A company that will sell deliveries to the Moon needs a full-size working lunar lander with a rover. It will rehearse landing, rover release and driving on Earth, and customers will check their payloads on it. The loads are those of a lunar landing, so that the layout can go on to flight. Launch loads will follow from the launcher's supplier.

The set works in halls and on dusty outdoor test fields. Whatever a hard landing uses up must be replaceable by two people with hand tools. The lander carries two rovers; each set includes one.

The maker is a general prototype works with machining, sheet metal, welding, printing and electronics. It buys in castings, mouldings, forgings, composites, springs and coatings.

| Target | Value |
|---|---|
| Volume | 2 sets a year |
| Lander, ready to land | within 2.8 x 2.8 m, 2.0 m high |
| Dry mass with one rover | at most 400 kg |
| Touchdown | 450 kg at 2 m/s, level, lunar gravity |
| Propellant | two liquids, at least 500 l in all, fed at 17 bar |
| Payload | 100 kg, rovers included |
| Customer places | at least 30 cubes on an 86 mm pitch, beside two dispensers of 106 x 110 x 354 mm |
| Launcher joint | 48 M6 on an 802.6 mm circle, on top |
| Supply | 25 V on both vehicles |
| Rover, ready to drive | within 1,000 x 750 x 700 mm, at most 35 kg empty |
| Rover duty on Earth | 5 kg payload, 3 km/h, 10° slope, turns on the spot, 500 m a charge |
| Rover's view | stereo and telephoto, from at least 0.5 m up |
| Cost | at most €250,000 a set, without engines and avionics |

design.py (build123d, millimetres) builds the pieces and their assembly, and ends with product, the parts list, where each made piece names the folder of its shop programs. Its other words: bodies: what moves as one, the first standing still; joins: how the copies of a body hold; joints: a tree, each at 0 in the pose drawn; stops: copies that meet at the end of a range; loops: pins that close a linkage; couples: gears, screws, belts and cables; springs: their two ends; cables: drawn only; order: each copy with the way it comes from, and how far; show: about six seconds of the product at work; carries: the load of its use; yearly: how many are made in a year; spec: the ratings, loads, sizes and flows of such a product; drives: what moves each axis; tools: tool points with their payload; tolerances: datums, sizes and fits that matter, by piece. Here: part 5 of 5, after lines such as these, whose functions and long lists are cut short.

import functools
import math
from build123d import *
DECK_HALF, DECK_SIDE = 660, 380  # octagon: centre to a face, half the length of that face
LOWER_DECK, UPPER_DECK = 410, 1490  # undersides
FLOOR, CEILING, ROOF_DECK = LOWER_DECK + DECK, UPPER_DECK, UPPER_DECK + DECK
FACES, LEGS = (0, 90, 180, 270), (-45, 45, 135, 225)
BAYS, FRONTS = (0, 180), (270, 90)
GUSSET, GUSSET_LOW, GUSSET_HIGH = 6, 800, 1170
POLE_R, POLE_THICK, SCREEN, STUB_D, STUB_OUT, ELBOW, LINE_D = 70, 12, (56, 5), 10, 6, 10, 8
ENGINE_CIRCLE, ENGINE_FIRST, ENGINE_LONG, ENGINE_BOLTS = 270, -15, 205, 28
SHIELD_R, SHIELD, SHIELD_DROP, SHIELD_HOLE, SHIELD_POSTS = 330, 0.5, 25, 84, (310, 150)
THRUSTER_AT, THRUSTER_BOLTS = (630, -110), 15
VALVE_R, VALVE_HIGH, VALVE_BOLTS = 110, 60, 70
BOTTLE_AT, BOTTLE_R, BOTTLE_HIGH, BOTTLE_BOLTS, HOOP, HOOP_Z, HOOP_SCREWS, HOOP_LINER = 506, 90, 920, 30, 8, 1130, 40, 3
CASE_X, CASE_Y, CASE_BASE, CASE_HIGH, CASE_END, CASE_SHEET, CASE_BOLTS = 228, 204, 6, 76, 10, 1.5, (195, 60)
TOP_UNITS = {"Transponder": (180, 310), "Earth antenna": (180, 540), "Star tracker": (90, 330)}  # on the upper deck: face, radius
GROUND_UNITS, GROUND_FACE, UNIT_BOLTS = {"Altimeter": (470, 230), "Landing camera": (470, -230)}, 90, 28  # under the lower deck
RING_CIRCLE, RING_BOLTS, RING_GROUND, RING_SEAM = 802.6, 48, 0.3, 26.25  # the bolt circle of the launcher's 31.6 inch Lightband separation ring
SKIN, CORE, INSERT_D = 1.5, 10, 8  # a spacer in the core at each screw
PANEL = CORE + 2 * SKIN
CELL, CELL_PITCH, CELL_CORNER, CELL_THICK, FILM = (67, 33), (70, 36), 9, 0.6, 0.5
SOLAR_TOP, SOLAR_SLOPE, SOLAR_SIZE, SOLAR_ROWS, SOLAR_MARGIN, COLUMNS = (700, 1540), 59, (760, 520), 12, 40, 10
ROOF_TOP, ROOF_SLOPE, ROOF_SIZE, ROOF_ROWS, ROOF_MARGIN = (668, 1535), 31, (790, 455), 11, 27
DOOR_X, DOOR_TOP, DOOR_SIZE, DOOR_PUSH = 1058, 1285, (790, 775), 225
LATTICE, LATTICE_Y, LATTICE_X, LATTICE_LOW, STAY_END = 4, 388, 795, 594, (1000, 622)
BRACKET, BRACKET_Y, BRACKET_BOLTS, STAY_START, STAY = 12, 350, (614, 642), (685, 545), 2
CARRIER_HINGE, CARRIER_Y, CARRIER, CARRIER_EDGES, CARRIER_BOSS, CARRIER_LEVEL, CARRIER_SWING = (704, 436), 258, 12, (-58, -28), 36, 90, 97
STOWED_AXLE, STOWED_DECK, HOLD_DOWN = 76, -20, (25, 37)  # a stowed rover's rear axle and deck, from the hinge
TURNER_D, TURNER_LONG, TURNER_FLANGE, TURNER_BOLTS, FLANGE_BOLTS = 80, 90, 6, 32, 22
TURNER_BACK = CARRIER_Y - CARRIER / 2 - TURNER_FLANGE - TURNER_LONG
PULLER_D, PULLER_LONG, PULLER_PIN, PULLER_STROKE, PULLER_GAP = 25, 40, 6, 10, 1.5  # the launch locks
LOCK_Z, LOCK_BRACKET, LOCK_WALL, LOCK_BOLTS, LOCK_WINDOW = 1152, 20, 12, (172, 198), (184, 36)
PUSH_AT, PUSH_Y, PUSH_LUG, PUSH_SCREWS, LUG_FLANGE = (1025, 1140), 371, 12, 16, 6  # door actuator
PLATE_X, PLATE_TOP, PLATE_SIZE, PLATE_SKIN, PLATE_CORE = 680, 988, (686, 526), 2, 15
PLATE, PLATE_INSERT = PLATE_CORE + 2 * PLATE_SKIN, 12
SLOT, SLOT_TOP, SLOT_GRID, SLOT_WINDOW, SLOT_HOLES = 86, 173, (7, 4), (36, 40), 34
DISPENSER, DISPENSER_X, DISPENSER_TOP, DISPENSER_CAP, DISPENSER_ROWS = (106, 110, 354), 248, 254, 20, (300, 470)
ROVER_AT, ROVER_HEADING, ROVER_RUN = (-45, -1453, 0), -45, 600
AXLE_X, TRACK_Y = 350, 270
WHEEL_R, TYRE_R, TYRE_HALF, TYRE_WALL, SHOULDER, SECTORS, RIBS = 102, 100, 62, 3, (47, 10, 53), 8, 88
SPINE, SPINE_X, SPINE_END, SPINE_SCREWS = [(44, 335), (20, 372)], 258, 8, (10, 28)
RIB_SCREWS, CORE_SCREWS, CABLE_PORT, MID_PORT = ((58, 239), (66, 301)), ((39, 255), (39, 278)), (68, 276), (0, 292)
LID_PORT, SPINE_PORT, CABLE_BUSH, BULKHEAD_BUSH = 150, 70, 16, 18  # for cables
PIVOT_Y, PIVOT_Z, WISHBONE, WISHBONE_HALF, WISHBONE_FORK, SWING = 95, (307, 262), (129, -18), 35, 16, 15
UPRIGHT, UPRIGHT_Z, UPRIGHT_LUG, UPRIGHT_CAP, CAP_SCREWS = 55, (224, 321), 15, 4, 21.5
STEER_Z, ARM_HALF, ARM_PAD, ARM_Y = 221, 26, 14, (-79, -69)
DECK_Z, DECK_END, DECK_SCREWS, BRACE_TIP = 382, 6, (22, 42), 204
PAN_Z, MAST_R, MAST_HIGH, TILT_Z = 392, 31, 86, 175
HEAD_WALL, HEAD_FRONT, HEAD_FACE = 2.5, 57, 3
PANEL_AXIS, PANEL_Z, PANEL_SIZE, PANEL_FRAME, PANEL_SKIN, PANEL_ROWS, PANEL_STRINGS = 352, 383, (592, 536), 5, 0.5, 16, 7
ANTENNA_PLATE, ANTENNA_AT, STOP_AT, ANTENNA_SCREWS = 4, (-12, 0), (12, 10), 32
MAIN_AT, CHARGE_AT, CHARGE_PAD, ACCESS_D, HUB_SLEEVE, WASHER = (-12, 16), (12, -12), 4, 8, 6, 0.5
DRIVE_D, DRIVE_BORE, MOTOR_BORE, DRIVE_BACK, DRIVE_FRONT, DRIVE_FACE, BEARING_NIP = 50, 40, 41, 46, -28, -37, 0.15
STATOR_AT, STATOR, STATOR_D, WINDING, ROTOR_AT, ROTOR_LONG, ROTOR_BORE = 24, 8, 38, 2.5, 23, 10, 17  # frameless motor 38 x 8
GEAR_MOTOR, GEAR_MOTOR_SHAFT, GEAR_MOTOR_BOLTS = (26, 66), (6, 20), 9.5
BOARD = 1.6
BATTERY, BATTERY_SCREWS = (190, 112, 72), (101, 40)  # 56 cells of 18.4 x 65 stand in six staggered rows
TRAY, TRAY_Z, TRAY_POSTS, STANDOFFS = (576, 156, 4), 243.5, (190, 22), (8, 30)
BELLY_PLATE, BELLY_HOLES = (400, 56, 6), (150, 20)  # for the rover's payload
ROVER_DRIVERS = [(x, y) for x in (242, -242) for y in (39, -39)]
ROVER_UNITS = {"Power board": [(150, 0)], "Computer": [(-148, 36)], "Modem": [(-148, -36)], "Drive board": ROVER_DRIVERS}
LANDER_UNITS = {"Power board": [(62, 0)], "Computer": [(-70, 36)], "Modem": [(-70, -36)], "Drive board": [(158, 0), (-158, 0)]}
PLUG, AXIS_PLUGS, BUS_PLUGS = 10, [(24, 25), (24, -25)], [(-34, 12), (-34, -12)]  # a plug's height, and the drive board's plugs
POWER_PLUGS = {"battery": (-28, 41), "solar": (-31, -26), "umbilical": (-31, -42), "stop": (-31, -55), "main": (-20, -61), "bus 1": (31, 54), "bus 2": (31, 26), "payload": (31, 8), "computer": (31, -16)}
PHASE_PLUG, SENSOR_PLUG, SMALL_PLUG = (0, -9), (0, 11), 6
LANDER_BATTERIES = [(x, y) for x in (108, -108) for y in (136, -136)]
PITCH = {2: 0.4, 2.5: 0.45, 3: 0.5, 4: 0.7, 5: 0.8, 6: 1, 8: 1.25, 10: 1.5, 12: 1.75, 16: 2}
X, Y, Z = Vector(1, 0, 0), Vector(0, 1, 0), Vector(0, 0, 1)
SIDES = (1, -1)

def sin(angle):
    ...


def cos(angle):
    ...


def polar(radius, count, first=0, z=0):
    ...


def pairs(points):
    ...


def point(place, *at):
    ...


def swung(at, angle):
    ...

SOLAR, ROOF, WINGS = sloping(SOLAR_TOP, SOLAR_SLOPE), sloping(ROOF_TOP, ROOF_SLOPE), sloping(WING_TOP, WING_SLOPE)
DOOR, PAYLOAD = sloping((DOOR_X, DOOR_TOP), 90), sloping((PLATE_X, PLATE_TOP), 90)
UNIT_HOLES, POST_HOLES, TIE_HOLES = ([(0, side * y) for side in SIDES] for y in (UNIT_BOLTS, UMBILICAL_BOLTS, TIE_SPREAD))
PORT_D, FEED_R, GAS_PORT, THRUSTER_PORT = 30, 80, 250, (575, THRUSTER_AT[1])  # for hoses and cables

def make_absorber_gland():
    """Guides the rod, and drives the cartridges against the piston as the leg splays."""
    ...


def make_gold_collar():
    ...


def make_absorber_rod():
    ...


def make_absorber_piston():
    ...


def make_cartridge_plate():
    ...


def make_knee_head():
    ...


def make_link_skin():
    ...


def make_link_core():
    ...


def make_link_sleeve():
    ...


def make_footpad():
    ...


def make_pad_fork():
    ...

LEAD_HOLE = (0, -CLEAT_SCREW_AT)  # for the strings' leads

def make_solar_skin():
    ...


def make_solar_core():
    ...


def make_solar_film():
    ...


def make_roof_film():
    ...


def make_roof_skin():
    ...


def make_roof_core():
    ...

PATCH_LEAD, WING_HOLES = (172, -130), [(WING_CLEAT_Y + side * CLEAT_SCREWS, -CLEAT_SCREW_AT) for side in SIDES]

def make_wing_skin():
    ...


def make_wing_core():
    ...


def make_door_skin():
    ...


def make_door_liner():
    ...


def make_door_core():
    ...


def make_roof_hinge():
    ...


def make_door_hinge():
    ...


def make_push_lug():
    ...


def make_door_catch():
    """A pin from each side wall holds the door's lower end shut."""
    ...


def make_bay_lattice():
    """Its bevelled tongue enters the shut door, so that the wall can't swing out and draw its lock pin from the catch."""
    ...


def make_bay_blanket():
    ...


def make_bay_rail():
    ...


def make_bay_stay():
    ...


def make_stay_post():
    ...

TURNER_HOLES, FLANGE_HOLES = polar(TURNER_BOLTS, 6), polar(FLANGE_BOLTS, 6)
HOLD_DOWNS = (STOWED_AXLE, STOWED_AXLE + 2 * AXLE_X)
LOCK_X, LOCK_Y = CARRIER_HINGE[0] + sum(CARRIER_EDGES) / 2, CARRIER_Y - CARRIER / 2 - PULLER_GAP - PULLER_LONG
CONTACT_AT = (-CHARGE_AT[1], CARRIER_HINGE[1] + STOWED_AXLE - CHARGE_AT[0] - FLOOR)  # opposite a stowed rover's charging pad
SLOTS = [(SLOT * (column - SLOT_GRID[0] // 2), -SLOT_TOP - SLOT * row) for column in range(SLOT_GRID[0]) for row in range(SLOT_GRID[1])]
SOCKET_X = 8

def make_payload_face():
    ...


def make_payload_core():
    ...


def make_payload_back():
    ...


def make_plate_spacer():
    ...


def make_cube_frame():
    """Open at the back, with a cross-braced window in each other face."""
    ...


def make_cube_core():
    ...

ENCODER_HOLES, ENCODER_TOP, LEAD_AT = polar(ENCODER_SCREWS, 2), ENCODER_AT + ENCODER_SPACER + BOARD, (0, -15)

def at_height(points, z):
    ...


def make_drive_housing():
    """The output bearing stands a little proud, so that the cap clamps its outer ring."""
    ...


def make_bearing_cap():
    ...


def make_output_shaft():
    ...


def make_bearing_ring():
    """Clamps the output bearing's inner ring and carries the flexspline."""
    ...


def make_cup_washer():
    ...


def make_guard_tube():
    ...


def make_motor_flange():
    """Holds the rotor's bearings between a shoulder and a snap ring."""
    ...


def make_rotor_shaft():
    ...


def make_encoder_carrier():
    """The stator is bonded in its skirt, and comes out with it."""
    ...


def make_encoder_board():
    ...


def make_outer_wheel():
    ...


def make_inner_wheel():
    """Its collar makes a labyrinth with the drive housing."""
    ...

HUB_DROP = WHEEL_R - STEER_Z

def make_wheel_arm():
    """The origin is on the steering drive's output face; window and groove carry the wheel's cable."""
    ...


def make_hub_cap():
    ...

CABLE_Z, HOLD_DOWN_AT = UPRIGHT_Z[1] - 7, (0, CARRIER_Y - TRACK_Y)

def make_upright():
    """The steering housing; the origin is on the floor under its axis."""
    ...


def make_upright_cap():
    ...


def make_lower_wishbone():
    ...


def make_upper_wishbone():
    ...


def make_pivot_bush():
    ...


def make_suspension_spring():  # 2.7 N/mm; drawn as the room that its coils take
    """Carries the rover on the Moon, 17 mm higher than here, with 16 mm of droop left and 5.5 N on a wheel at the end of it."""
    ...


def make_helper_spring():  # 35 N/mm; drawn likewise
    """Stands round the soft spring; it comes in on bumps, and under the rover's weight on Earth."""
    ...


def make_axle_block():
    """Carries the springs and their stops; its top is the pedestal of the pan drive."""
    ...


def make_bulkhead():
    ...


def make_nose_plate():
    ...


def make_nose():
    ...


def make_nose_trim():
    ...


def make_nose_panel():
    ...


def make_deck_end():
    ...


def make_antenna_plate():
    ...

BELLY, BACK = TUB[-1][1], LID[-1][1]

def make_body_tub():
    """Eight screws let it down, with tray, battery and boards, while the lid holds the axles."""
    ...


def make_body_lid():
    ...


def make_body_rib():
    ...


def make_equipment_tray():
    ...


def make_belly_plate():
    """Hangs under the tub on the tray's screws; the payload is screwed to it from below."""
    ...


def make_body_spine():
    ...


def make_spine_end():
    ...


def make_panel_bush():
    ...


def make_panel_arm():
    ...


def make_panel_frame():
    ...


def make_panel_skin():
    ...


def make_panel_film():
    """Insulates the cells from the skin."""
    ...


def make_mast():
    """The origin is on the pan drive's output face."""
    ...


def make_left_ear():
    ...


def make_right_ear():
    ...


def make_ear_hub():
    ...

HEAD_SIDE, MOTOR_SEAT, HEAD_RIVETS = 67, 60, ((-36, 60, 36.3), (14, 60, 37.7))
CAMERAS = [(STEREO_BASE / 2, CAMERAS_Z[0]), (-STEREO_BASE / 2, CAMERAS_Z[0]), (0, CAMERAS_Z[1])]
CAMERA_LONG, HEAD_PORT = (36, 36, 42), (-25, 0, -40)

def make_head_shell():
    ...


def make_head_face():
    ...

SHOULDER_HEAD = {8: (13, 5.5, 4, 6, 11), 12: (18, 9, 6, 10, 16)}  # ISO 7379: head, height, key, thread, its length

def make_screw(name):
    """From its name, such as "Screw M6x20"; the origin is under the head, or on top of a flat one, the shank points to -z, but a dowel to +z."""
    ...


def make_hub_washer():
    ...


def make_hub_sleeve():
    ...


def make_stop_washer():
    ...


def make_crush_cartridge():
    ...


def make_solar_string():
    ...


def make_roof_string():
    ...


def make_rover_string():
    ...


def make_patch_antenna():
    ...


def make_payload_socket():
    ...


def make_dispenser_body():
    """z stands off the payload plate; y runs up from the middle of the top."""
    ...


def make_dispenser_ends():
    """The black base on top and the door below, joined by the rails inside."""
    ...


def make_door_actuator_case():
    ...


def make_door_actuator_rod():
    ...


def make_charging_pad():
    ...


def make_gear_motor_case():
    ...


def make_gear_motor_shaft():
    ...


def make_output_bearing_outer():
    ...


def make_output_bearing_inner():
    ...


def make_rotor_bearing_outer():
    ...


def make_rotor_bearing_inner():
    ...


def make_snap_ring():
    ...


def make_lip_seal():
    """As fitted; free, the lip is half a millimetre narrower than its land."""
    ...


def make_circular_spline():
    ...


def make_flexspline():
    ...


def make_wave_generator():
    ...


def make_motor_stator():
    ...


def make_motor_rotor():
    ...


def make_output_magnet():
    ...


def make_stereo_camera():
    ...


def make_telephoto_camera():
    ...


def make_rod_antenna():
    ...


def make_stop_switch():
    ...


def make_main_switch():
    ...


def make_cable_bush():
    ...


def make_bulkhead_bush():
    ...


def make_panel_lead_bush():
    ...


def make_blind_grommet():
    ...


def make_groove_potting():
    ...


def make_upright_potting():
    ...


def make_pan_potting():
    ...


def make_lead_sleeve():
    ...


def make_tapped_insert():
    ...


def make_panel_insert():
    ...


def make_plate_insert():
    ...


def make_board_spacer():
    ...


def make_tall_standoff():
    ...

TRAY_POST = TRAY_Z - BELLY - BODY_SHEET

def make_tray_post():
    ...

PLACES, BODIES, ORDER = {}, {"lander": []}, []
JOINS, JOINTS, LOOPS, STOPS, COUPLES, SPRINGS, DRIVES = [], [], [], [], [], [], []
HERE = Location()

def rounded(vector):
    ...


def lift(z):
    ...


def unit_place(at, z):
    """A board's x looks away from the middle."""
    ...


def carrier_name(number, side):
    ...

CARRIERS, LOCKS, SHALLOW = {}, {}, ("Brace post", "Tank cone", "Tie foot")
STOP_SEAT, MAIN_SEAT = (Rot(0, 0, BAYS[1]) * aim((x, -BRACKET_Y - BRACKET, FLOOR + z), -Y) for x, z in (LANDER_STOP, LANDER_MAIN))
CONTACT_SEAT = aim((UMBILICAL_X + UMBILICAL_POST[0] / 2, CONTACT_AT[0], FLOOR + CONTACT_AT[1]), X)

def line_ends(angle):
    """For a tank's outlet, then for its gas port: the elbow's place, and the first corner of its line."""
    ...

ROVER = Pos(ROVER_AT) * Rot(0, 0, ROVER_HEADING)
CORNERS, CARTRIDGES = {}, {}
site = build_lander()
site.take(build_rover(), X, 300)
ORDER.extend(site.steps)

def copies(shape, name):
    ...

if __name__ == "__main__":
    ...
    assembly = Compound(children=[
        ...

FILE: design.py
        *copies(make_gold_collar(), "Gold collar"),  # Gold collar
        *copies(make_knee_head(), "Knee head"),  # Knee head
        *copies(make_absorber_rod(), "Absorber rod"),  # Absorber rod
        *copies(make_absorber_piston(), "Absorber piston"),  # Absorber piston
        *copies(make_screw("Screw M8x30"), "Screw M8x30"),  # Screw M8x30
        *copies(make_crush_cartridge(), "Crush cartridge"),  # Crush cartridge
        *copies(make_cartridge_plate(), "Cartridge plate"),  # Cartridge plate
        *copies(make_absorber_gland(), "Absorber gland"),  # Absorber gland
        *copies(make_stop_washer(), "Stop washer"),  # Stop washer
        *copies(make_link_skin(), "Link skin"),  # Link skin
        *copies(make_link_core(), "Link core"),  # Link core
        *copies(make_link_sleeve(), "Link sleeve"),  # Link sleeve
        *copies(make_footpad(), "Footpad"),  # Footpad
        *copies(make_pad_fork(), "Pad fork"),  # Pad fork
        *copies(make_screw("Screw M10x50"), "Screw M10x50"),  # Screw M10x50
        *copies(make_stop_switch(), "Stop switch"),  # Stop switch
        *copies(make_main_switch(), "Main switch"),  # Main switch
        *copies(make_roof_skin(), "Roof skin"),  # Roof skin
        *copies(make_roof_core(), "Roof core"),  # Roof core
        *copies(make_panel_insert(), "Panel insert"),  # Panel insert
        *copies(make_lead_sleeve(), "Lead sleeve"),  # Lead sleeve
        *copies(make_roof_film(), "Roof film"),  # Roof film
        *copies(make_roof_string(), "Roof string"),  # Roof string
        *copies(make_bay_rail(), "Bay rail"),  # Bay rail
        *copies(make_roof_hinge(), "Roof hinge"),  # Roof hinge
        *copies(make_screw("Screw M4x20"), "Screw M4x20"),  # Screw M4x20
        *copies(make_screw("Button screw M4x20"), "Button screw M4x20"),  # Button screw M4x20
        *copies(make_door_liner(), "Door liner"),  # Door liner
        *copies(make_door_core(), "Door core"),  # Door core
        *copies(make_tapped_insert(), "Tapped insert"),  # Tapped insert
        *copies(make_door_skin(), "Door skin"),  # Door skin
        *copies(make_door_hinge(), "Door hinge"),  # Door hinge
        *copies(make_push_lug(), "Push lug"),  # Push lug
        *copies(make_door_catch(), "Door catch"),  # Door catch
        *copies(make_screw("Shoulder screw 8x16"), "Shoulder screw 8x16"),  # Shoulder screw 8x16
        *copies(make_stay_post(), "Stay post"),  # Stay post
        *copies(make_door_actuator_case(), "Door actuator case"),  # Door actuator case
        *copies(make_door_actuator_rod(), "Door actuator rod"),  # Door actuator rod
        *copies(make_bay_blanket(), "Bay blanket"),  # Bay blanket
        *copies(make_bay_lattice(), "Bay lattice"),  # Bay lattice
        *copies(make_screw("Button screw M4x16"), "Button screw M4x16"),  # Button screw M4x16
        *copies(make_bay_stay(), "Bay stay"),  # Bay stay
        *copies(make_screw("Screw M6x45"), "Screw M6x45"),  # Screw M6x45
        *copies(make_wing_skin(), "Wing skin"),  # Wing skin
        *copies(make_wing_core(), "Wing core"),  # Wing core
        *copies(make_patch_antenna(), "Patch antenna"),  # Patch antenna
        *copies(make_payload_back(), "Payload back"),  # Payload back
        *copies(make_payload_core(), "Payload core"),  # Payload core
        *copies(make_plate_insert(), "Plate insert"),  # Plate insert
        *copies(make_payload_face(), "Payload face"),  # Payload face
        *copies(make_payload_socket(), "Payload socket"),  # Payload socket
        *copies(make_cube_core(), "Cube core"),  # Cube core
        *copies(make_cube_frame(), "Cube frame"),  # Cube frame
        *copies(make_screw("Tapping screw 4.2x32"), "Tapping screw 4.2x32"),  # Tapping screw 4.2x32
        *copies(make_dispenser_body(), "Dispenser body"),  # Dispenser body
        *copies(make_dispenser_ends(), "Dispenser ends"),  # Dispenser ends
        *copies(make_screw("Screw M4x25"), "Screw M4x25"),  # Screw M4x25
        *copies(make_plate_spacer(), "Plate spacer"),  # Plate spacer
        *copies(make_screw("Screw M6x75"), "Screw M6x75"),  # Screw M6x75
        *copies(make_solar_skin(), "Solar skin"),  # Solar skin
        *copies(make_solar_core(), "Solar core"),  # Solar core
        *copies(make_solar_film(), "Solar film"),  # Solar film
        *copies(make_solar_string(), "Solar string"),  # Solar string
        *copies(make_body_tub(), "Body tub"),  # Body tub
        *copies(make_body_rib(), "Body rib"),  # Body rib
        *copies(make_screw("Button screw M3x8"), "Button screw M3x8"),  # Button screw M3x8
        *copies(make_bulkhead(), "Bulkhead"),  # Bulkhead
        *copies(make_screw("Dowel 8x90"), "Dowel 8x90"),  # Dowel 8x90
        *copies(make_bulkhead_bush(), "Bulkhead bush"),  # Bulkhead bush
        *copies(make_axle_block(), "Axle block"),  # Axle block
        *copies(make_screw("Screw M5x20"), "Screw M5x20"),  # Screw M5x20
        *copies(make_drive_housing(), "Drive housing"),  # Drive housing
        *copies(make_output_bearing_outer(), "Output bearing outer"),  # Output bearing outer
        *copies(make_output_bearing_inner(), "Output bearing inner"),  # Output bearing inner
        *copies(make_bearing_cap(), "Bearing cap"),  # Bearing cap
        *copies(make_lip_seal(), "Lip seal"),  # Lip seal
        *copies(make_screw("Screw M2.5x8"), "Screw M2.5x8"),  # Screw M2.5x8
        *copies(make_output_shaft(), "Output shaft"),  # Output shaft
        *copies(make_bearing_ring(), "Bearing ring"),  # Bearing ring
        *copies(make_flexspline(), "Steering flexspline"),  # Steering flexspline
        *copies(make_cup_washer(), "Cup washer"),  # Cup washer
        *copies(make_screw("Screw M2.5x12"), "Screw M2.5x12"),  # Screw M2.5x12
        *copies(make_circular_spline(), "Steering circular spline"),  # Steering circular spline
        *copies(make_motor_flange(), "Motor flange"),  # Motor flange
        *copies(make_rotor_bearing_outer(), "Rotor bearing outer"),  # Rotor bearing outer
        *copies(make_rotor_bearing_inner(), "Rotor bearing inner"),  # Rotor bearing inner
        *copies(make_snap_ring(), "Snap ring"),  # Snap ring
        *copies(make_rotor_shaft(), "Rotor shaft"),  # Rotor shaft
        *copies(make_motor_rotor(), "Motor rotor"),  # Motor rotor
        *copies(make_wave_generator(), "Steering wave generator"),  # Steering wave generator
        *copies(make_screw("Screw M2.5x18"), "Screw M2.5x18"),  # Screw M2.5x18
        *copies(make_guard_tube(), "Guard tube"),  # Guard tube
        *copies(make_output_magnet(), "Output magnet"),  # Output magnet
        *copies(make_screw("Set screw M3x6"), "Set screw M3x6"),  # Set screw M3x6
        *copies(make_encoder_carrier(), "Encoder carrier"),  # Encoder carrier
        *copies(make_motor_stator(), "Motor stator"),  # Motor stator
        *copies(make_board_spacer(), "Board spacer"),  # Board spacer
        *copies(make_encoder_board(), "Encoder board"),  # Encoder board
        *copies(make_screw("Screw M2x8"), "Screw M2x8"),  # Screw M2x8
        *copies(make_screw("Set screw M3x4"), "Set screw M3x4"),  # Set screw M3x4
        *copies(make_pan_potting(), "Pan potting"),  # Pan potting
        *copies(make_screw("Set screw M5x10"), "Set screw M5x10"),  # Set screw M5x10
        *copies(make_upright(), "Upright"),  # Upright
        *copies(make_upright_potting(), "Upright potting"),  # Upright potting
        *copies(make_upright_cap(), "Upright cap"),  # Upright cap
        *copies(make_screw("Set screw M4x4"), "Set screw M4x4"),  # Set screw M4x4
        *copies(make_screw("Flat screw M3x10"), "Flat screw M3x10"),  # Flat screw M3x10
        *copies(make_lower_wishbone(), "Lower wishbone"),  # Lower wishbone
        *copies(make_pivot_bush(), "Pivot bush"),  # Pivot bush
        *copies(make_screw("Dowel 8x70"), "Dowel 8x70"),  # Dowel 8x70
        *copies(make_upper_wishbone(), "Upper wishbone"),  # Upper wishbone
        *copies(make_screw("Screw M5x12"), "Screw M5x12"),  # Screw M5x12
        *copies(make_suspension_spring(), "Suspension spring"),  # Suspension spring
        *copies(make_helper_spring(), "Helper spring"),  # Helper spring
        *copies(make_wheel_arm(), "Wheel arm"),  # Wheel arm
        *copies(make_screw("Flat screw M3x20"), "Flat screw M3x20"),  # Flat screw M3x20

        *copies(make_flexspline(), "Wheel flexspline"),  # Wheel flexspline
        *copies(make_circular_spline(), "Wheel circular spline"),  # Wheel circular spline
        *copies(make_wave_generator(), "Wheel wave generator"),  # Wheel wave generator
        *copies(make_screw("Screw M2.5x16"), "Screw M2.5x16"),  # Screw M2.5x16
        *copies(make_hub_cap(), "Hub cap"),  # Hub cap
        *copies(make_groove_potting(), "Groove potting"),  # Groove potting
        *copies(make_outer_wheel(), "Outer wheel"),  # Outer wheel
        *copies(make_hub_sleeve(), "Hub sleeve"),  # Hub sleeve
        *copies(make_inner_wheel(), "Inner wheel"),  # Inner wheel
        *copies(make_hub_washer(), "Hub washer"),  # Hub washer
        *copies(make_screw("Screw M3x12"), "Screw M3x12"),  # Screw M3x12
        *copies(make_screw("Set screw M6x16"), "Set screw M6x16"),  # Set screw M6x16
        *copies(make_nose_plate(), "Nose plate"),  # Nose plate
        *copies(make_screw("Screw M5x16"), "Screw M5x16"),  # Screw M5x16
        *copies(make_nose(), "Nose"),  # Nose
        *copies(make_nose_trim(), "Nose trim"),  # Nose trim
        *copies(make_nose_panel(), "Nose panel"),  # Nose panel
        *copies(make_equipment_tray(), "Equipment tray"),  # Equipment tray
        *copies(make_tray_post(), "Tray post"),  # Tray post
        *copies(make_screw("Button screw M4x10"), "Button screw M4x10"),  # Button screw M4x10
        *copies(make_tall_standoff(), "Tall standoff"),  # Tall standoff
        *copies(make_belly_plate(), "Belly plate"),  # Belly plate
        *copies(make_body_lid(), "Body lid"),  # Body lid
        *copies(make_cable_bush(), "Cable bush"),  # Cable bush
        *copies(make_spine_end(), "Spine end"),  # Spine end
        *copies(make_panel_bush(), "Panel bush"),  # Panel bush
        *copies(make_gear_motor_case(), "Gear motor case"),  # Gear motor case
        *copies(make_gear_motor_shaft(), "Gear motor shaft"),  # Gear motor shaft
        *copies(make_screw("Button screw M3x12"), "Button screw M3x12"),  # Button screw M3x12
        *copies(make_body_spine(), "Body spine"),  # Body spine
        *copies(make_screw("Dowel 6x20"), "Dowel 6x20"),  # Dowel 6x20
        *copies(make_panel_arm(), "Panel arm"),  # Panel arm
        *copies(make_screw("Set screw M4x8"), "Set screw M4x8"),  # Set screw M4x8
        *copies(make_panel_frame(), "Panel frame"),  # Panel frame
        *copies(make_panel_skin(), "Panel skin"),  # Panel skin
        *copies(make_panel_film(), "Panel film"),  # Panel film
        *copies(make_panel_lead_bush(), "Panel lead bush"),  # Panel lead bush
        *copies(make_rover_string(), "Rover string"),  # Rover string
        *copies(make_blind_grommet(), "Blind grommet"),  # Blind grommet
        *copies(make_screw("Button screw M3x10"), "Button screw M3x10"),  # Button screw M3x10
        *copies(make_deck_end(), "Deck end"),  # Deck end
        *copies(make_antenna_plate(), "Antenna plate"),  # Antenna plate
        *copies(make_rod_antenna(), "Rod antenna"),  # Rod antenna
        *copies(make_charging_pad(), "Charging pad"),  # Charging pad
        *copies(make_mast(), "Mast"),  # Mast
        *copies(make_head_shell(), "Head shell"),  # Head shell
        *copies(make_screw("Dowel 8x24"), "Dowel 8x24"),  # Dowel 8x24
        *copies(make_head_face(), "Head face"),  # Head face
        *copies(make_stereo_camera(), "Stereo camera"),  # Stereo camera
        *copies(make_telephoto_camera(), "Telephoto camera"),  # Telephoto camera
        *copies(make_screw("Tapping screw 2.9x9.5"), "Tapping screw 2.9x9.5"),  # Tapping screw 2.9x9.5
        *copies(make_left_ear(), "Left ear"),  # Left ear
        *copies(make_right_ear(), "Right ear"),  # Right ear
        *copies(make_ear_hub(), "Ear hub"),  # Ear hub
        *copies(make_screw("Set screw M4x6"), "Set screw M4x6"),  # Set screw M4x6
        *copies(make_screw("Tapping screw 2.9x13"), "Tapping screw 2.9x13"),  # Tapping screw 2.9x13
    ])

# ================================================================== the product
AL, SHEET, TI, STAINLESS, BRONZE = "aluminium 6061-T6", "aluminium 5052-H32", "titanium grade 2", "stainless steel 303", "phosphor bronze"
BRIGHT, CARBON, WHITE, GOLD = "aluminium", "#1c1c1e paint", "#f1f1ec paint", "#c9a13a paint"
MADE = {
    (AL, BRIGHT): "Deck sleeve, Hard point, Clevis, Strut cup, Strut collar, Tank cone, Top ring, Tie foot, Brace post, Primary cup, Foot cup, Leg gland, Leg piston, Leg plunger, Leg plate, Eye bush, Tank shim, Foot lug, Absorber rod, Absorber piston, Cartridge plate, Knee head, "
                  "Absorber sleeve, Absorber gland, Link sleeve, Pad fork, Solar cleat, Roof cleat, Wing cleat, Panel prop, Roof hinge, Door hinge, Push lug, Door catch, Lock bracket, Umbilical post, Bay rail, Bay bracket, Bottle hoop, Carrier bracket, Carrier arm, Stay post, Plate spacer, Plate foot, Case base, Case end, "
                  "Drive housing, Bearing cap, Motor flange, Encoder carrier, Upright cap, Axle block, Bulkhead, Nose plate, Deck end, Antenna plate, Body rib, Equipment tray, Belly plate, Spine end, Ear hub, Panel arm, Panel frame, Panel skin",
    (AL, CARBON): "Frame strut, Side tube, Guide ring, Guide cheek, Cross plate",
    ("aluminium 7075-T6", CARBON): "Outer tube, Inner tube",
    (AL, "#3a3a3d paint"): "Link skin, Ring tie, Ring brace, Bay stay, Lower deck skin, Upper deck skin",
    (AL, "#a5a39a paint"): "Gusset, Bay gusset, Solar skin, Roof skin, Wing skin, Payload face",
    (AL, "#d9b384 paint"): "Payload back",
    (AL, "#e2373b paint"): "Door skin",
    (AL, GOLD): "Gold collar, Door liner, Hub cap, Nose trim",
    (AL, WHITE): "Bay lattice, Wheel arm, Upright, Upper wishbone, Lower wishbone, Nose panel, Head face",
    (SHEET, BRIGHT): "Footpad, Case cover",
    (SHEET, "#d6d6d0 paint"): "Body tub, Body lid, Body spine",
    (TI, "#9fa2b2 paint"): "Tank dome, Tank shell",
    (TI, "titanium"): "Tank boss, Tank stub, Tank vane, Slosh baffle, Heat shield",
    (STAINLESS, "stainless steel"): "Output shaft, Rotor shaft, Bearing ring",
    ("stainless steel 304", "stainless steel"): "Guard tube, Cup washer",
    ("spring steel", "zinc steel"): "Suspension spring, Helper spring",
    (BRONZE, "bronze"): "Pivot bush, Panel bush",
    ("foam", "#c9a13a plastic"): "Link core, Solar core, Roof core, Wing core, Door core",
    ("foam", "#e59a3c plastic"): "Payload core",
    ("PET", "#f4f4f0 plastic"): "Solar film, Roof film",
    ("PET", "clear"): "Panel film",
    ("acetal (POM)", "black plastic"): "Leg bush",
    ("silicone", "#b5482f plastic"): "Hoop liner",
    ("PET", "gold"): "Bay blanket, Back blanket",
    ("PA12", "#a9aaac paint"): "Outer wheel, Inner wheel",
    ("PA12", "#c4c6c8 paint"): "Mast, Nose",
    ("PA12", WHITE): "Left ear, Right ear, Head shell, Cube frame",
    ("PA12", GOLD): "Cube core",
    ("FR4", "green"): "Encoder board, Drive board, Power board",
}


def inner_threads(size, points, way, deep):
    return [{"male": False, "d": size, "pitch": PITCH[size], "from": rounded(Vector(*p)), "to": rounded(Vector(*p) + way * deep)} for p in points]


def outer_thread(size, start, end):
    return [{"male": True, "d": size, "pitch": PITCH[size], "from": [0, 0, start], "to": [0, 0, end]}]


def bought(name, material, finish, grams, threads=None, **more):
    return {"bought": name, "material": material, "finish": finish, "grams": grams, **({"threads": threads} if threads else {}), **more}


CORE_NAME, CELLS = "aluminium honeycomb core 42 mm, cut to outline, edges taped", "string of {} triple-junction solar cells, 2.4 V 0.35 A each, with blocking diode"
MOTOR, GEARED = "frameless torque motor 38 x 8, bore 17, 24 V, 0.1 N m at 2.1 A, with two linear Hall sensors in its stator", "brushless planetary gear motor 26 mm, 24 V 6 W, 2 N m, with encoder"
ROLLERS, FOOT_END, DISPENSER_NAME = "crossed roller bearing 20 x 36 x 8", "high-misalignment rod end M12, bore 10, 17-4 PH", "3U CubeSat dispenser"
PUSHER, TURNER = "tubular linear actuator 24 V DC 20 W, 400 N, stroke 230, self-locking, with end switches", "cycloidal rotary actuator 80 mm, 24 V DC 30 W, 78 N m, with encoder and a brake that holds 122 N m"
PULLER, POTTING = "pin puller, shape-memory linear actuator 24 V, pin 6 mm, stroke 10, 110 N, 2 kN in shear, M6 base", "RTV silicone, poured round the {} cables"
UNIT_THREADS = inner_threads(6, UNIT_HOLES, Z, 14)
BOUGHT = {
    "Lower deck core": bought(CORE_NAME, "aluminium honeycomb", "gold", 5400),
    "Upper deck core": bought(CORE_NAME + ", upper", "aluminium honeycomb", "gold", 5400),
    "Rod end": bought("rod end M12, male, bore 12, 17-4 PH", "stainless steel", "stainless steel", 86, outer_thread(12, 54, 21)),
    "Tie end": bought("rod end M6, male, bore 6, with lock nut", "stainless steel", "stainless steel", 15, outer_thread(6, 32, 19)),
    "Brace end": bought("rod end M6, male, bore 6, with lock nut, ball square", "stainless steel", "stainless steel", 15, outer_thread(6, 32, 19)),
    "Foot eye": bought(FOOT_END, "stainless steel", "stainless steel", 68, outer_thread(12, 58, 19)),
    "Foot ball": bought(FOOT_END, "bearing steel", "chrome", 38),
    "Lock nut": {"bought": "ISO4035 M12"},
    "Pin nut": {"bought": "ISO4035 M10"},
    "Tank nut": {"bought": "ISO4035 M16"},
    "Stop washer": {"bought": "ISO7089 M12"},
    "Tank washer": {"bought": "ISO7089 M16"},
    "Bolt washer": {"bought": "ISO7089 M6"},
    "Hub washer": {"bought": "ISO7089 M3"},
    "Crush cartridge": bought("crush cartridge 37 x 21 x 115, 2 kN", "aluminium foam", "aluminium", 25),
    "Leg cartridge": bought("crush cartridge 55 x 190, 3 kN", "aluminium foam", "aluminium", 70),
    "Leg wiper": bought("wiper boot for a 38 mm rod, cuff 44", "rubber FKM", "black rubber", 11),
    "Wiper clamp": bought("two-screw pipe clamp 48 x 12", "stainless steel", "stainless steel", 38),
    "Tank screen": bought("outlet screen 56 mm, woven titanium mesh on a weld ring", "titanium", "titanium", 18),
    "Weld elbow": bought("reducing weld elbow 10 to 8", "titanium", "titanium", 4),
    "Main engine": bought("bipropellant engine 200 N with 24 V valves and a thermal stand-off under its flange", "niobium alloy", "stainless steel", 1900, inner_threads(6, pairs([(ENGINE_BOLTS, 0)]), Z, 13)),
    "Thruster pair": bought("pair of 10 N attitude thrusters with 24 V valves", "niobium alloy", "dark grey steel", 250, inner_threads(6, [(0, side * THRUSTER_BOLTS) for side in SIDES], Z, 13)),
    "Valve module": bought("propellant valve module 24 V: latch and pyrotechnic valves, regulator, sensors, valve drivers on CAN", "titanium", "titanium", 6500, inner_threads(6, pairs([(VALVE_BOLTS, 0)]), Z, 14)),
    "Helium bottle": bought("carbon-wound helium bottle 18 l, 350 bar", "carbon composite", "black", 7000, inner_threads(6, pairs([(BOTTLE_BOLTS, 0)]), Z, 14)),
    "Transponder": bought("X-band transponder 24 V 35 W with 8 W amplifier and diplexer", "aluminium", BRIGHT, 1100, UNIT_THREADS),
    "Earth antenna": bought("X-band patch array 12 dBi with radome", "aluminium and PTFE", "white plastic", 300, UNIT_THREADS),
    "Star tracker": bought("star tracker 24 V 1.5 W with baffle", "aluminium and glass", "black", 300, UNIT_THREADS),
    "Altimeter": bought("laser altimeter 24 V 6 W, 1 m to 15 km", "aluminium and glass", "black", 260, UNIT_THREADS),
    "Landing camera": bought("landing camera 24 V 4 W with terrain navigation processor", "aluminium and glass", "black", 130, UNIT_THREADS),
    "Solar string": bought(CELLS.format(2 * SOLAR_ROWS), "germanium and glass", "#231d2b plastic", 72),
    "Roof string": bought(CELLS.format(2 * ROOF_ROWS), "germanium and glass", "#55565c plastic", 66),
    "Rover string": bought(CELLS.format(PANEL_ROWS), "germanium and glass", "#231d2b plastic", 48),
    "Patch antenna": bought("LTE patch antenna with radome", "PC", "#e8261f plastic", 180),
    "Payload socket": bought("twin panel socket for power and data, with 0.5 A resettable fuse", "PBT", "black plastic", 6),
    "Dispenser body": bought(DISPENSER_NAME, "aluminium", "#13708f paint", 1500, inner_threads(4, [(side * 15, DISPENSER_TOP - down) for side in SIDES for down in DISPENSER_ROWS], Z, 8)),
    "Dispenser ends": bought(DISPENSER_NAME, "aluminium", CARBON, 500),
    "Door actuator case": bought(PUSHER, "aluminium", BRIGHT, 620),
    "Door actuator rod": bought(PUSHER, "stainless steel", "stainless steel", 280),
    "Carrier actuator case": bought(TURNER, "aluminium and steel", GOLD, 2300, inner_threads(5, TURNER_HOLES, Z, 12)),
    "Carrier actuator flange": bought(TURNER, "steel", "steel", 330, inner_threads(6, at_height(FLANGE_HOLES, TURNER_LONG + TURNER_FLANGE), -Z, 10)),
    "Release unit": bought("hold-down and release unit 25 mm, 24 V, 2.5 kN, M4 stud, M6 base", "titanium", "titanium", 55, outer_thread(6, -10, 0)),
    "Pin puller case": bought(PULLER, "titanium", "titanium", 62, inner_threads(6, [(0, 0)], Z, 12)),
    "Pin puller pin": bought(PULLER, "stainless steel", "stainless steel", 5.4),
    "Spring contact": bought("two-pole coaxial spring contact 30 V, M8, with 1.5 A resettable fuse", "brass and PEEK", "gold", 20, outer_thread(8, -12, 0)),
    "Charging pad": bought("two-pole coaxial contact pad 30 V, M8", "brass and PEEK", "gold", 6, outer_thread(8, -8, 0)),
    "Gear motor case": bought(GEARED, "steel", "steel", 160, inner_threads(3, polar(GEAR_MOTOR_BOLTS, 2, 90), -Z, 6)),
    "Gear motor shaft": bought(GEARED, "steel", "steel", 7),
    "Output bearing outer": bought(ROLLERS, "bearing steel", "ground steel", 23.6),
    "Output bearing inner": bought(ROLLERS, "bearing steel", "ground steel", 16.4),
    "Rotor bearing outer": {"bought": "BEARING 688"},
    "Rotor bearing inner": {"bought": "BEARING 688"},
    "Snap ring": bought("snap ring SB 16 for bores", "spring steel", "blackened steel", 0.45, flexible=True),
    "Lip seal": bought("PTFE lip seal 23.5 x 30 x 1.8", "PTFE", "white plastic", 1),
    "Motor stator": bought(MOTOR, "laminated steel and copper", "copper", 52),
    "Motor rotor": bought(MOTOR, "steel ring with neodymium magnets", "nickel", 22.4),
    "Output magnet": bought("ring magnet 10 x 5 x 2.5, diametric", "neodymium", "nickel", 1.1),
    "Stereo camera": bought("camera module 5 V 1 W with wide-angle lens", "aluminium and glass", "black", 70),
    "Telephoto camera": bought("camera module 5 V 1 W with telephoto lens", "aluminium and glass", "black", 110),
    "Rod antenna": bought("LTE rod antenna, M6 base", "PC", "white plastic", 22, outer_thread(6, -8, 0)),
    "Stop switch": bought("latching stop switch 30 V 1 A, M8", "brass and PA6", "#c0281e plastic", 9, outer_thread(8, -8, 0)),
    "Main switch": bought("key switch 30 V 1 A, M8", "brass and PA6", "nickel", 8, outer_thread(8, -8, 0)),
    "Battery": bought("lithium-ion battery 7S8P, 25 V 24 Ah, with protection and thermistor", "18650 cells in aluminium", "#2b4f8a plastic", 2900),
    "Computer": bought("computer module 5 V 4 W with CAN and inertial unit", "FR4", "dark grey plastic", 60),
    "Modem": bought("LTE radio module 5 V 1 W", "FR4", "tin", 35),
    "Cable bush": bought("cable bush for a 16 mm hole", "PA6", "black plastic", 0.3),
    "Bulkhead bush": bought("cable bush for an 18 mm hole, 10 long", "PA6", "black plastic", 0.9),
    "Panel lead bush": bought("cable bush for a 6 mm hole", "PA6", "black plastic", 0.08),
    "Blind grommet": bought("blind grommet for an 8 mm hole in 1.5 mm sheet", "silicone", "#d6d6d0 plastic", 0.3),
    "Groove potting": bought(POTTING.format("wheel's"), "silicone", "white plastic", 0.35),
    "Upright potting": bought(POTTING.format("corner's"), "silicone", "white plastic", 0.2),
    "Pan potting": bought(POTTING.format("mast's"), "silicone", "white plastic", 2.2),
    "Hub sleeve": bought("aluminium round spacer M3 x 6, plain, outside 6", "aluminium", BRIGHT, 0.33),
    "Lead sleeve": bought("insulating shoulder bush 3.4 x 4.3 x 13", "PA6", "white plastic", 0.13),
    "Panel insert": bought("aluminium round spacer M4 x 10, plain, outside 8", "aluminium", BRIGHT, 1),
    "Tapped insert": bought("aluminium round spacer M4 x 10, tapped through, knurled, outside 8", "aluminium", BRIGHT, 1, inner_threads(4, [(0, 0, 0)], Z, CORE)),
    "Plate insert": bought("aluminium round spacer M6 x 15, plain, outside 12", "aluminium", BRIGHT, 3.3),
    "Board spacer": bought("round spacer M2 x 3", "PA6", "white plastic", 0.03),
    "Short standoff": bought("hexagon standoff M3 x 8, male and female", "brass", "nickel", 1.6, outer_thread(3, -6, 0) + inner_threads(3, [(0, 0, STANDOFFS[0])], -Z, 6)),
    "Tall standoff": bought("hexagon standoff M3 x 30, male and female", "brass", "nickel", 6, outer_thread(3, -6, 0) + inner_threads(3, [(0, 0, STANDOFFS[1])], -Z, 6)),
    "Shield post": bought("hexagon standoff M6 x 25", "stainless steel", "stainless steel", 12, inner_threads(6, [(0, 0, 0)], Z, SHIELD_DROP)),
    "Tray post": bought("hexagon standoff M4 x 25", "brass", "nickel", 6, inner_threads(4, [(0, 0, 0)], Z, TRAY_POST)),
}
for kind_, ratio_ in (("Wheel", 50), ("Steering", 100)):
    reducer = f"strain wave reducer, cup component set 11, {ratio_} to 1, bores 7 H7, boss with 6 holes 2.9 on 12.5"
    BOUGHT[f"{kind_} circular spline"] = bought(reducer, "cast iron", "grey steel", 25)
    BOUGHT[f"{kind_} flexspline"] = bought(reducer, "alloy steel", "bright steel", 10, flexible=True)
    BOUGHT[f"{kind_} wave generator"] = bought(reducer, "bearing steel", "bright steel", 15)
STANDARDS = {"Screw": "ISO4762", "Button screw": "ISO7380", "Flat screw": "ISO10642", "Set screw": "ISO4026", "Tapping screw": "TAPPING", "Dowel": "ISO2338"}
for piece_ in PLACES:
    kind_, _, size_ = piece_.rpartition(" ")
    if kind_ in STANDARDS:
        BOUGHT[piece_] = {"bought": f"{STANDARDS[kind_]} {size_}"}
    elif kind_ == "Shoulder screw":
        d_, long_ = map(int, size_.split("x"))
        thread_, tip_ = SHOULDER_HEAD[d_][3:]
        BOUGHT[piece_] = bought(f"shoulder screw ISO 7379 {d_} x {long_}, M{thread_}", "steel", "stainless steel", 46 if d_ == 12 else 13, outer_thread(thread_, -long_ - tip_, -long_))


# ================================================================== cables and hoses
def via(place, body, *spots):
    return [(body, point(place, *spot)) for spot in spots]


def cable(d, finish, *stretches):
    """Straight runs through the corners, joined by bends of three diameters' radius."""
    corners_ = [corner for stretch in stretches for corner in stretch]
    ways = [(b - a).normalized() for (_, a), (_, b) in zip(corners_, corners_[1:])]
    through = [(*corners_[0], ways[0])]
    for (body, spot), before, after in zip(corners_[1:], ways, ways[1:]):
        reach = 3.05 * d * math.tan(math.radians(before.get_angle(after)) / 2)
        through += [(body, spot - before * reach, before), (body, spot + after * reach, after)] if reach > 0.2 else [(body, spot, after)]
    through.append((*corners_[-1], ways[-1]))
    CABLES.append({"d": d, "finish": finish, "through": [[body, rounded(spot), rounded(way)] for body, spot, way in through]})


def plug(place, body, at, rise):
    """From the top of a plug on a board, straight up."""
    return via(place, body, (*at, BOARD + PLUG), (*at, BOARD + PLUG + rise))


def lay_rover():
    level = TRAY_Z + TRAY[2] + STANDOFFS[0]
    seat = lambda at, deck_=0: ROVER * unit_place(at, level + deck_ * (STANDOFFS[1] + BOARD))
    fixed = functools.partial(via, ROVER, "rover")
    power, computer, modem = (seat(ROVER_UNITS[name][0]) for name in ("Power board", "Computer", "Modem"))
    supply = lambda name, rise: plug(power, "rover", POWER_PLUGS[name], rise)

    for name, (place, front) in CORNERS.items():
        upright_, arm_, kingpin = f"{name} upright", f"{name} wheel arm", place * Pos(0, TRACK_Y, 0)
        back, left = -front.X, 1 if "left" in name else -1
        driver = seat((ROVER_DRIVERS[0][0] * (1 if "front" in name else -1), ROVER_DRIVERS[0][1] * left))
        outer = 0 if (point(driver, *AXIS_PLUGS[0]) - kingpin.position).length < (point(driver, *AXIS_PLUGS[1]) - kingpin.position).length else 1
        for lane, at in ((1, AXIS_PLUGS[outer]), (-1, AXIS_PLUGS[1 - outer])):
            x, y = back * 2 * lane, CABLE_PORT[0] - 4 + 2 * lane
            start = plug(driver, "rover", at, 10 + (lane < 0)) + via(place, "rover", (back * 56, y - 1, 277), (back * (22 + 2 * lane), y + 4, 278), (back * (19 + 2 * lane), PIVOT_Y, 284))
            span = via(place, f"{name} upper wishbone", (back * (10 + 2 * lane), 160, 281)) + via(kingpin, upright_, (x, -74, 280), (x, -70, CABLE_Z), (x, -UPRIGHT / 2, CABLE_Z))
            if lane > 0:
                cable(LOOM, RUBBER, start, span, via(kingpin, upright_, (x, -15, CABLE_Z), (x, PHASE_PLUG[1], STEER_Z - DRIVE_FACE + ENCODER_TOP + SMALL_PLUG)))
            else:
                down = via(kingpin * lift(STEER_Z), arm_, (0, 0, 60), (0, 0, -8), (0, -46, -8), (0, ARM_Y[0] + 2.5, -44), (0, ARM_Y[0] + 2.5, HUB_DROP), (0, ARM_Y[1] + DRIVE_BACK - ENCODER_TOP - SMALL_PLUG, HUB_DROP + PHASE_PLUG[1]))
                cable(LOOM, RUBBER, start, span, via(kingpin, upright_, (0, 0, CABLE_Z)), down)
    for place, body in CARTRIDGES.values():  # the leads of the stator's windings and sensors
        cable(3, RUBBER, via(place, body, (*LEAD_AT, STATOR_AT + STATOR + WINDING), (*LEAD_AT, ENCODER_TOP)))

    front, rear, port = seat(ROVER_DRIVERS[0], 1), seat(ROVER_DRIVERS[2], 1), MID_PORT[1]
    pan_plug = point(ROVER.inverse() * CARTRIDGES["pan"][0], *PHASE_PLUG, ENCODER_TOP + SMALL_PLUG)
    cable(LOOM, RUBBER, plug(front, "rover", AXIS_PLUGS[0], 11), fixed((281, 14, 308), (297, 4, port), (326, 4, port), (pan_plug.X, pan_plug.Y, port), tuple(pan_plug)))
    mast, head = ROVER * Pos(AXLE_X, 0, PAN_Z), ROVER * Pos(AXLE_X, 0, PAN_Z + TILT_Z)
    motor_end, hub, over = GEAR_MOTOR[1] - MOTOR_SEAT, HEAD_FRONT - CAMERA_LONG[2], BACK - 8
    to_lid = over - level - BOARD - PLUG
    up_mast = lambda y: fixed((298, 2 * y, port), (AXLE_X, y, port)) + via(mast, "mast", (0, y, -66), (0, y, 50), (14, 2 * y, 84)) + via(head, "head", (HEAD_PORT[0], 2 * y, -58), (HEAD_PORT[0], 2 * y, -16))
    cable(TILT_LOOM, RUBBER, plug(front, "rover", AXIS_PLUGS[1], 12), fixed((281, 0, 309)), up_mast(0.85), via(head, "head", (-22, 24, 0), (0, 24, 0), (0, motor_end, 0)))
    cable(COAX, RUBBER, plug(computer, "rover", (-12, 16), to_lid), fixed((200, 20, over), (281, -3, 309)), up_mast(-1.1), via(head, "head", (HEAD_PORT[0], -2, 24), (hub, 0, 24)))
    for (y, z), long in zip(CAMERAS[:2], CAMERA_LONG):
        cable(COAX, RUBBER, via(head, "head", (hub, y / 5, 26), (hub - 10, y / 5, 26), (hub - 10, y, z + 6), (HEAD_FRONT - long, y, z + 6)))

    motor_back, stern = SPINE_X - SPINE_END - GEAR_MOTOR[1], DECK_Z + DECK_END + ANTENNA_PLATE
    cable(LOOM, RUBBER, plug(rear, "rover", AXIS_PLUGS[0], 20), fixed((-120, 6, over), (100, 2, over), (LID_PORT - 2, 2, over - 8), (LID_PORT - 2, 2, PANEL_AXIS), (motor_back, 0, PANEL_AXIS)))
    cable(2.5, RUBBER, via(ROVER, "panel", (0, 0, PANEL_Z + PANEL_FRAME + PANEL_SKIN + FILM), (0, 0, PANEL_Z - 5)), fixed((SPINE_PORT, 0, PANEL_Z - 5), (SPINE_PORT, 0, PANEL_AXIS), (LID_PORT, -3, PANEL_AXIS), (LID_PORT, -3, over - 12)), supply("solar", 20)[::-1])
    cable(2.5, RUBBER, fixed((-AXLE_X - ANTENNA_AT[0], 0, stern - 8), (-AXLE_X - ANTENNA_AT[0], 0, port - 3), (-290, -3, port - 3), (-190, -30, port)), plug(modem, "rover", (0, 0), 24)[::-1])
    for name, (x, y), tail, (lane, high) in (("stop", STOP_AT, 20, (-1, 1)), ("main", MAIN_AT, 20, (-4.5, 3)), ("umbilical", CHARGE_AT, 8, (1, 5))):
        cable(2.5, RUBBER, fixed((-AXLE_X - x, -y, stern - tail), (-AXLE_X - x / 2, lane, 330), (-AXLE_X - x / 2, lane, port + high), (-285, lane, port + high), (-180, 2 * lane - 24, over), (104, 2 * lane - 28, over)), supply(name, 30)[::-1])

    cable(5, RED, fixed((BATTERY[0] / 2, POWER_PLUGS["battery"][1], 292)), supply("battery", 26)[::-1])
    cable(LOOM, RUBBER, supply("computer", to_lid), fixed((-110, -16, over)), plug(computer, "rover", (0, 0), 48)[::-1])
    cable(2.5, RUBBER, plug(computer, "rover", (12, 16), 10), plug(modem, "rover", (12, -12), 10)[::-1])
    for end, chain in ((1, (seat(ROVER_DRIVERS[1]), seat(ROVER_DRIVERS[0]), front)), (-1, (seat(ROVER_DRIVERS[3]), seat(ROVER_DRIVERS[2]), rear))):
        near, far = (BUS_PLUGS[0], BUS_PLUGS[1])[::end]
        feed = supply("bus 1", 30) if end > 0 else supply("bus 2", to_lid) + fixed((-150, 10, over))
        cable(LOOM, RED, feed, plug(chain[0], "rover", far, 30)[::-1])
        cable(LOOM, RED, plug(chain[0], "rover", near, 11), plug(chain[1], "rover", far, 11)[::-1])
        cable(LOOM, RED, plug(chain[1], "rover", near, 11), fixed((end * 186, 51, 277), (end * 186, 27, 310)), plug(chain[2], "rover", far, 12)[::-1])

def lay_lander():
    level, fixed = ROOF_DECK + CASE_BASE + STANDOFFS[0], functools.partial(via, HERE, "lander")
    power, computer, modem = (unit_place(LANDER_UNITS[name][0], level) for name in ("Power board", "Computer", "Modem"))
    drivers = [unit_place(at, level) for at in LANDER_UNITS["Drive board"]]
    supply = lambda name, rise: plug(power, "lander", POWER_PLUGS[name], rise)
    dive = lambda angle, rise, z, radius=10: via(Rot(0, 0, angle), "lander", (radius, 0, level + BOARD + PLUG + rise), (radius, 0, z))

    for x, y in LANDER_BATTERIES:
        edge = math.copysign(abs(y) - BATTERY[1] / 2, y)
        cable(4, RED, fixed((x, edge, level + 40), (x, edge * 0.7, level + 40)), supply("battery", 28)[::-1])
    for name, seat, y in (("stop", STOP_SEAT, -300), ("main", MAIN_SEAT, -294)):
        cable(2.5, RUBBER, supply(name, 25), dive(150, 25, FLOOR + 180), via(Rot(0, 0, BAYS[1]), "lander", (330, -8, FLOOR + 50), (540, y, FLOOR + 35)), via(seat, "lander", (0, 0, y + 250), (0, 0, -20)))
    cable(LOOM, RUBBER, supply("computer", 38), plug(computer, "lander", (0, 0), 38)[::-1])
    cable(2.5, RUBBER, plug(computer, "lander", (12, 16), 10), plug(modem, "lander", (12, -12), 10)[::-1])
    cable(LOOM, RED, supply("bus 1", 14), plug(drivers[0], "lander", BUS_PLUGS[0], 14)[::-1])
    cable(LOOM, RED, plug(drivers[0], "lander", BUS_PLUGS[1], 42), plug(drivers[1], "lander", BUS_PLUGS[0], 42)[::-1])
    cable(5, RED, supply("bus 2", 34), dive(0, 34, FLOOR + 26, 0))
    from_valves = lambda y, z: (math.sqrt(VALVE_R**2 - y**2), y, FLOOR + z)
    to_top = lambda name, y: via(Rot(0, 0, TOP_UNITS[name][0]), "lander", *[(TOP_UNITS[name][1], y, z) for z in (CEILING - 30, ROOF_DECK)])
    for name in ("Transponder", "Star tracker"):
        cable(2.5, RED, supply("bus 2", 44), dive(TOP_UNITS[name][0] + 15, 44, CEILING - 30), to_top(name, 6))
    cable(3.6, RUBBER, to_top("Transponder", -6)[::-1], to_top("Earth antenna", -6))
    for x, y in GROUND_UNITS.values():
        cable(2.5, RED, via(Rot(0, 0, GROUND_FACE), "lander", from_valves(y / 5, 9), (x, y, FLOOR + 9), (x, y, LOWER_DECK)))

    for face in FACES:
        turn, under = Rot(0, 0, face), CEILING - 14
        panel = turn * (ROOF if face in BAYS else SOLAR)
        lead = via(panel, "lander", (*LEAD_HOLE, 0), (*LEAD_HOLE, -PANEL - 14))
        cable(3, RUBBER, supply("solar", 18), dive(face, 18, under), via(turn, "lander", (DECK_HALF + 8, 0, under)), lead[::-1])
        for d, finish, y in ((4, LINE, -5), (4, LINE, 5), (2.5, RUBBER, 0)):
            x, side = THRUSTER_PORT
            cable(d, finish, via(turn, "lander", from_valves(y - 60, 13), (200, side + y - 12, FLOOR + 13), (x, side + y, FLOOR + 13), (x, side + y, LOWER_DECK - 7), (THRUSTER_AT[0] - 18, side + y, LOWER_DECK - 7)))
    for bay, driver in zip(BAYS, drivers):
        turn, number = Rot(0, 0, bay), BAYS.index(bay) + 1
        along_floor = lambda side: via(turn, "lander", (330, side * 4, FLOOR + 60), (500, side * 110, FLOOR + 40))
        cable(LOOM, RUBBER, plug(driver, "lander", AXIS_PLUGS[0], 26), dive(bay + 60, 26, FLOOR + 180), along_floor(1), via(turn, "lander", (600, 330, 620), (670, PUSH_Y, 622)),
              via(turn, f"door {number} actuator case", (STAY_START[0] + 24, PUSH_Y, STAY_START[1] + 66)))
        cable(2.5, RED, supply("payload", 30), dive(bay + 30, 30, FLOOR + 180), via(turn, "lander", (330, CONTACT_AT[0], FLOOR + 66)), via(turn * CONTACT_SEAT, "lander", (0, 0, -90), (0, 0, -16)))
        for side in SIDES:
            (x, z), arm_ = CARRIER_HINGE, carrier_name(number, side)
            motor_y, arm_y, middle = side * (TURNER_BACK + 30), side * (CARRIER_Y + CARRIER / 2 + 3), x + sum(CARRIER_EDGES) / 2
            cable(LOOM, RUBBER, plug(driver, "lander", AXIS_PLUGS[1], 26), dive(bay - 60, 26, FLOOR + 180), along_floor(side), via(turn, "lander", (560, motor_y, FLOOR + 14), (DECK_HALF - 10, motor_y, FLOOR + 14), (x - TURNER_D / 2 * cos(45), motor_y, z + TURNER_D / 2 * sin(45))))
            trunk = via(turn, "lander", from_valves(side * 30, 8), (380, side * 30, FLOOR + 8))
            to_hinge = trunk + via(turn, "lander", (520, side * 290, FLOOR + 8), (x - 20, side * 290, FLOOR + 8), (x, side * 290, z))
            to_door = [(516, 294, FLOOR + 8), (640, 330, FLOOR + 8), (715, 342, FLOOR + 8), (760, 372, 480), (STAY_END[0] - PULLER_D / 2, 368, STAY_END[1])]
            to_arm = [(540, 60, FLOOR + 8), (560, 60, 700), (570, 185, GUSSET_HIGH + 25), (625, 200, GUSSET_HIGH + 25), (630, LOCK_Y + 12, LOCK_Z), (LOCK_X - PULLER_D / 2, LOCK_Y + 12, LOCK_Z)]
            for way in (to_door, to_arm):
                cable(2, RUBBER, trunk, via(turn, "lander", *[(a, side * b, c) for a, b, c in way]))
            for up in HOLD_DOWNS:
                unit = x + CARRIER_EDGES[1] + 8
                cable(2, RUBBER, to_hinge, via(turn, arm_, (x + 12, side * 276, z + 12), (middle, side * 276, z + 50), (middle, arm_y, z + up - 12), (unit, side * 286, z + up), (unit, side * (CARRIER_Y + HOLD_DOWN[0] / 2), z + up)))
            wing = via(turn * Rot(0, 0, -side * 45) * WINGS, "lander", *[(side * PATCH_LEAD[0], PATCH_LEAD[1], z) for z in (-PANEL - 24, 0)])
            cable(2.5, RUBBER, plug(modem, "lander", (-10, 8 * side), 14), dive(bay - side * 30, 14, CEILING - 22), via(turn, "lander", (560, -side * 60, CEILING - 22), (665, -side * 150, CEILING - 40), (668, -side * 410, CEILING - 70)), wing)
    for face in FRONTS:
        turn, off = Rot(0, 0, face), -PLATE - 12
        rows = sorted({y for _, y in SLOTS})
        sweep = [(side * (3 * SLOT + 16) - SOCKET_X, y, off) for k, y in enumerate(rows) for side in SIDES[::(-1) ** k]]
        for x, y in SLOTS:
            cable(1.5, RUBBER, via(turn * PAYLOAD, "lander", (x - SOCKET_X, y, off), (x - SOCKET_X, y, 6 - PLATE), (x + SOCKET_X - 7, y + 4, 6 - PLATE)))
        cable(3, RED, supply("payload", 30), dive(face + 45, 30, FLOOR + 180), via(turn, "lander", (330, 12, FLOOR + 66), (420, 120, FLOOR + 40), (PLATE_X + off, 120, FLOOR + 40), (PLATE_X + off, 3 * SLOT + 8, FLOOR + 60)),
              via(turn * PAYLOAD, "lander", *sweep[:-1], (3 * SLOT - SOCKET_X, rows[-1], off)))
        cable(6, LINE, via(turn, "lander", (BOTTLE_AT, 0, FLOOR + BOTTLE_HIGH), (BOTTLE_AT, 0, FLOOR + BOTTLE_HIGH + 30), (200, 0, FLOOR + BOTTLE_HIGH + 30), (40, 0, FLOOR + 120), (40, 0, FLOOR + 26)))
    for angle in LEGS:
        (outlet, low), (inlet, high) = line_ends(angle)
        feed, valve = swung((FEED_R, 0), angle), swung((72, 0), angle + 22.5)
        cable(LINE_D, LINE, via(outlet, "lander", (ELBOW, 0, 0)), fixed(tuple(low), (*feed, low.Z), (*feed, FLOOR)))
        cable(LINE_D, LINE, via(inlet, "lander", (ELBOW, 0, 0)), fixed(tuple(high), (high.X, high.Y, CEILING - 120), (*valve, 1150), (*valve, FLOOR + VALVE_HIGH)))
    for k in range(6):
        for d, finish, y in ((5, LINE, -7), (5, LINE, 7), (2.5, RUBBER, 0)):
            cable(d, finish, via(Rot(0, 0, ENGINE_FIRST + 60 * k), "lander", (VALVE_R - 0.2, y, FLOOR + 18), (ENGINE_CIRCLE, y, FLOOR + 18), (ENGINE_CIRCLE, y, LOWER_DECK)))
    for d, finish, y in ((5, LINE, -7), (5, LINE, 7), (2.5, RUBBER, 0)):
        cable(d, finish, fixed((0, y, FLOOR + 16), (0, y, LOWER_DECK)))


# Rails, on the rover and on the lander alike: 25 V from the lithium-ion packs (one, and four in parallel); each branch has its own fuse on the power board.
# The solar strings (16 cells and 2.5 A on the rover; 22 or 24 cells, 42 V when hot, and up to 3.5 A on the lander) charge them through that board's diode,
# and its shunt regulator stops them at 28.8 V. A second diode takes the umbilical: a stowed rover lives on the lander's packs, through spring contact and charging pad.
# The main switch turns on the converter, which gives 5 V, 2 A to the computer, and through that to modem and cameras; off, the packs feed nothing but the payload branch.
# Two relays feed two 25 V buses (fused at 7.5 A each) only while main and stop switch are closed; the red bus cables carry that and CAN from board to board.
#   On the rover each bus has one axle: 4.4 A with both wheels at their rating, 10.4 A for the moment of their peak.
# Each drive board makes its own 3.3 V and runs two axes on three half bridges each (2.8 A steady, 5 A for two seconds, measured to 6.6 A), with one cable to an axis:
#   rover, one board at each corner: the steering motor, and the wheel motor through the steering drive's hollow shaft, each with its stator's sensors and its encoder board;
#   rover, upper front board: the pan motor, and the tilt motor through the hollow pan drive;
#   rover, upper rear board: the panel motor;
#   lander, one board for each bay: the door actuator; and the two carrier actuators in parallel, with the third half bridge on their brakes.
# Cables are threaded through the hollow shafts before their plugs are crimped on. The computer stores which turn each steering axis and the pan are in.
# A coaxial lead of its own takes 5 V up the mast and the pictures down; the telephoto camera's hub passes both on to the stereo pair.
# The lander's second bus feeds transponder, star tracker, altimeter, landing camera and the valve module, whose drivers reach each engine, thruster pair,
# release unit and pin puller by a lead. The inertial unit senses touchdown. The payload branch (5 A) ends at sockets and spring contacts, each with a resettable fuse.
# Coaxial leads join the transponder to the Earth antenna, and the modems to the rod antenna and to the four patch antennas.
# Helium, brought down to 17 bar in the valve module, drives fuel and oxidiser from two tanks each through that module to the engines.
# On the power board, leads that would do harm if they were swapped have plugs of different series.
# Cables that share a plug are spliced behind it, and the lines are welded titanium tubes; splices, unions and clips are left out
CABLES, LOOM, TILT_LOOM, COAX, RUBBER, RED, LINE = [], 3.2, 2.2, 1.6, "black rubber", "#b3261e plastic", "titanium"
lay_rover()
lay_lander()

STEERING, WHEELS = [f"{name} steering" for name in CORNERS], [f"{name} wheel" for name in CORNERS]
ROLL = round(math.degrees(ROVER_RUN / WHEEL_R))
product = {
    "name": "Lunar lander with rover",
    "yearly": 2,
    "pieces": {**{name: {"folder": name.lower().replace(" ", "_"), "material": material, "finish": finish} for (material, finish), names in MADE.items() for name in names.split(", ")}, **BOUGHT},
    "bodies": BODIES,
    "joins": JOINS,
    "joints": JOINTS,
    "loops": LOOPS,
    "stops": STOPS,
    "couples": COUPLES,
    "springs": SPRINGS,
    "drives": DRIVES,
    "tools": [{"on": "Belly plate-1", "at": rounded(point(ROVER, 0, 0, BELLY - BELLY_PLATE[2])), "payload_kg": 5}, {"on": "Lower deck skin-2", "at": [0, 0, FLOOR], "payload_kg": 100},
              *({"on": arm_, "at": rounded(spot_), "payload_kg": 15} for arm_, spot_ in CARRIERS.values())],  # half a rover on each arm
    "carries": [{"on": ["Lower deck skin-2"], "newtons": 1000}, {"on": ["Belly plate-1"], "newtons": 50}],
    "tolerances": {"together": [["Bulkhead", "Nose plate"]]},  # the four pivot holes of each axle's pair
    "cables": CABLES,
    "order": ORDER,
    "show": [
        {"move": dict.fromkeys(LOCKS, PULLER_STROKE), "seconds": 0.3},
        {"move": {"door 1 actuator": DOOR_PUSH, "door 2 actuator": DOOR_PUSH, "pan": 60, "tilt": 20}, "seconds": 1.5},
        {"move": {**dict.fromkeys(CARRIERS, CARRIER_LEVEL), "pan": -60, "tilt": -20, "panel": 40}, "seconds": 1.5},
        {"move": {"rover run": ROVER_RUN, "pan": 0, "tilt": 0, **{wheel: ROLL for wheel in WHEELS}}, "seconds": 2},
        {"move": {"panel": 0, **{name: 90 for name in STEERING}}, "seconds": 1},
    ],
    "spec": {
        "grams": 360000,  # lander 330 kg dry and rover 30 kg
        "volts": 25,
        "mates": [["Top ring-1", f"PCD {RING_CIRCLE}"]],
        "loads": [{"in": "Tank shell-1", "bar": 17}, {"on": "Footpad-1", "newtons": 3700, "way": [0, 0, 1]}],  # feed pressure; a foot's load while its cartridges crush
    },
}
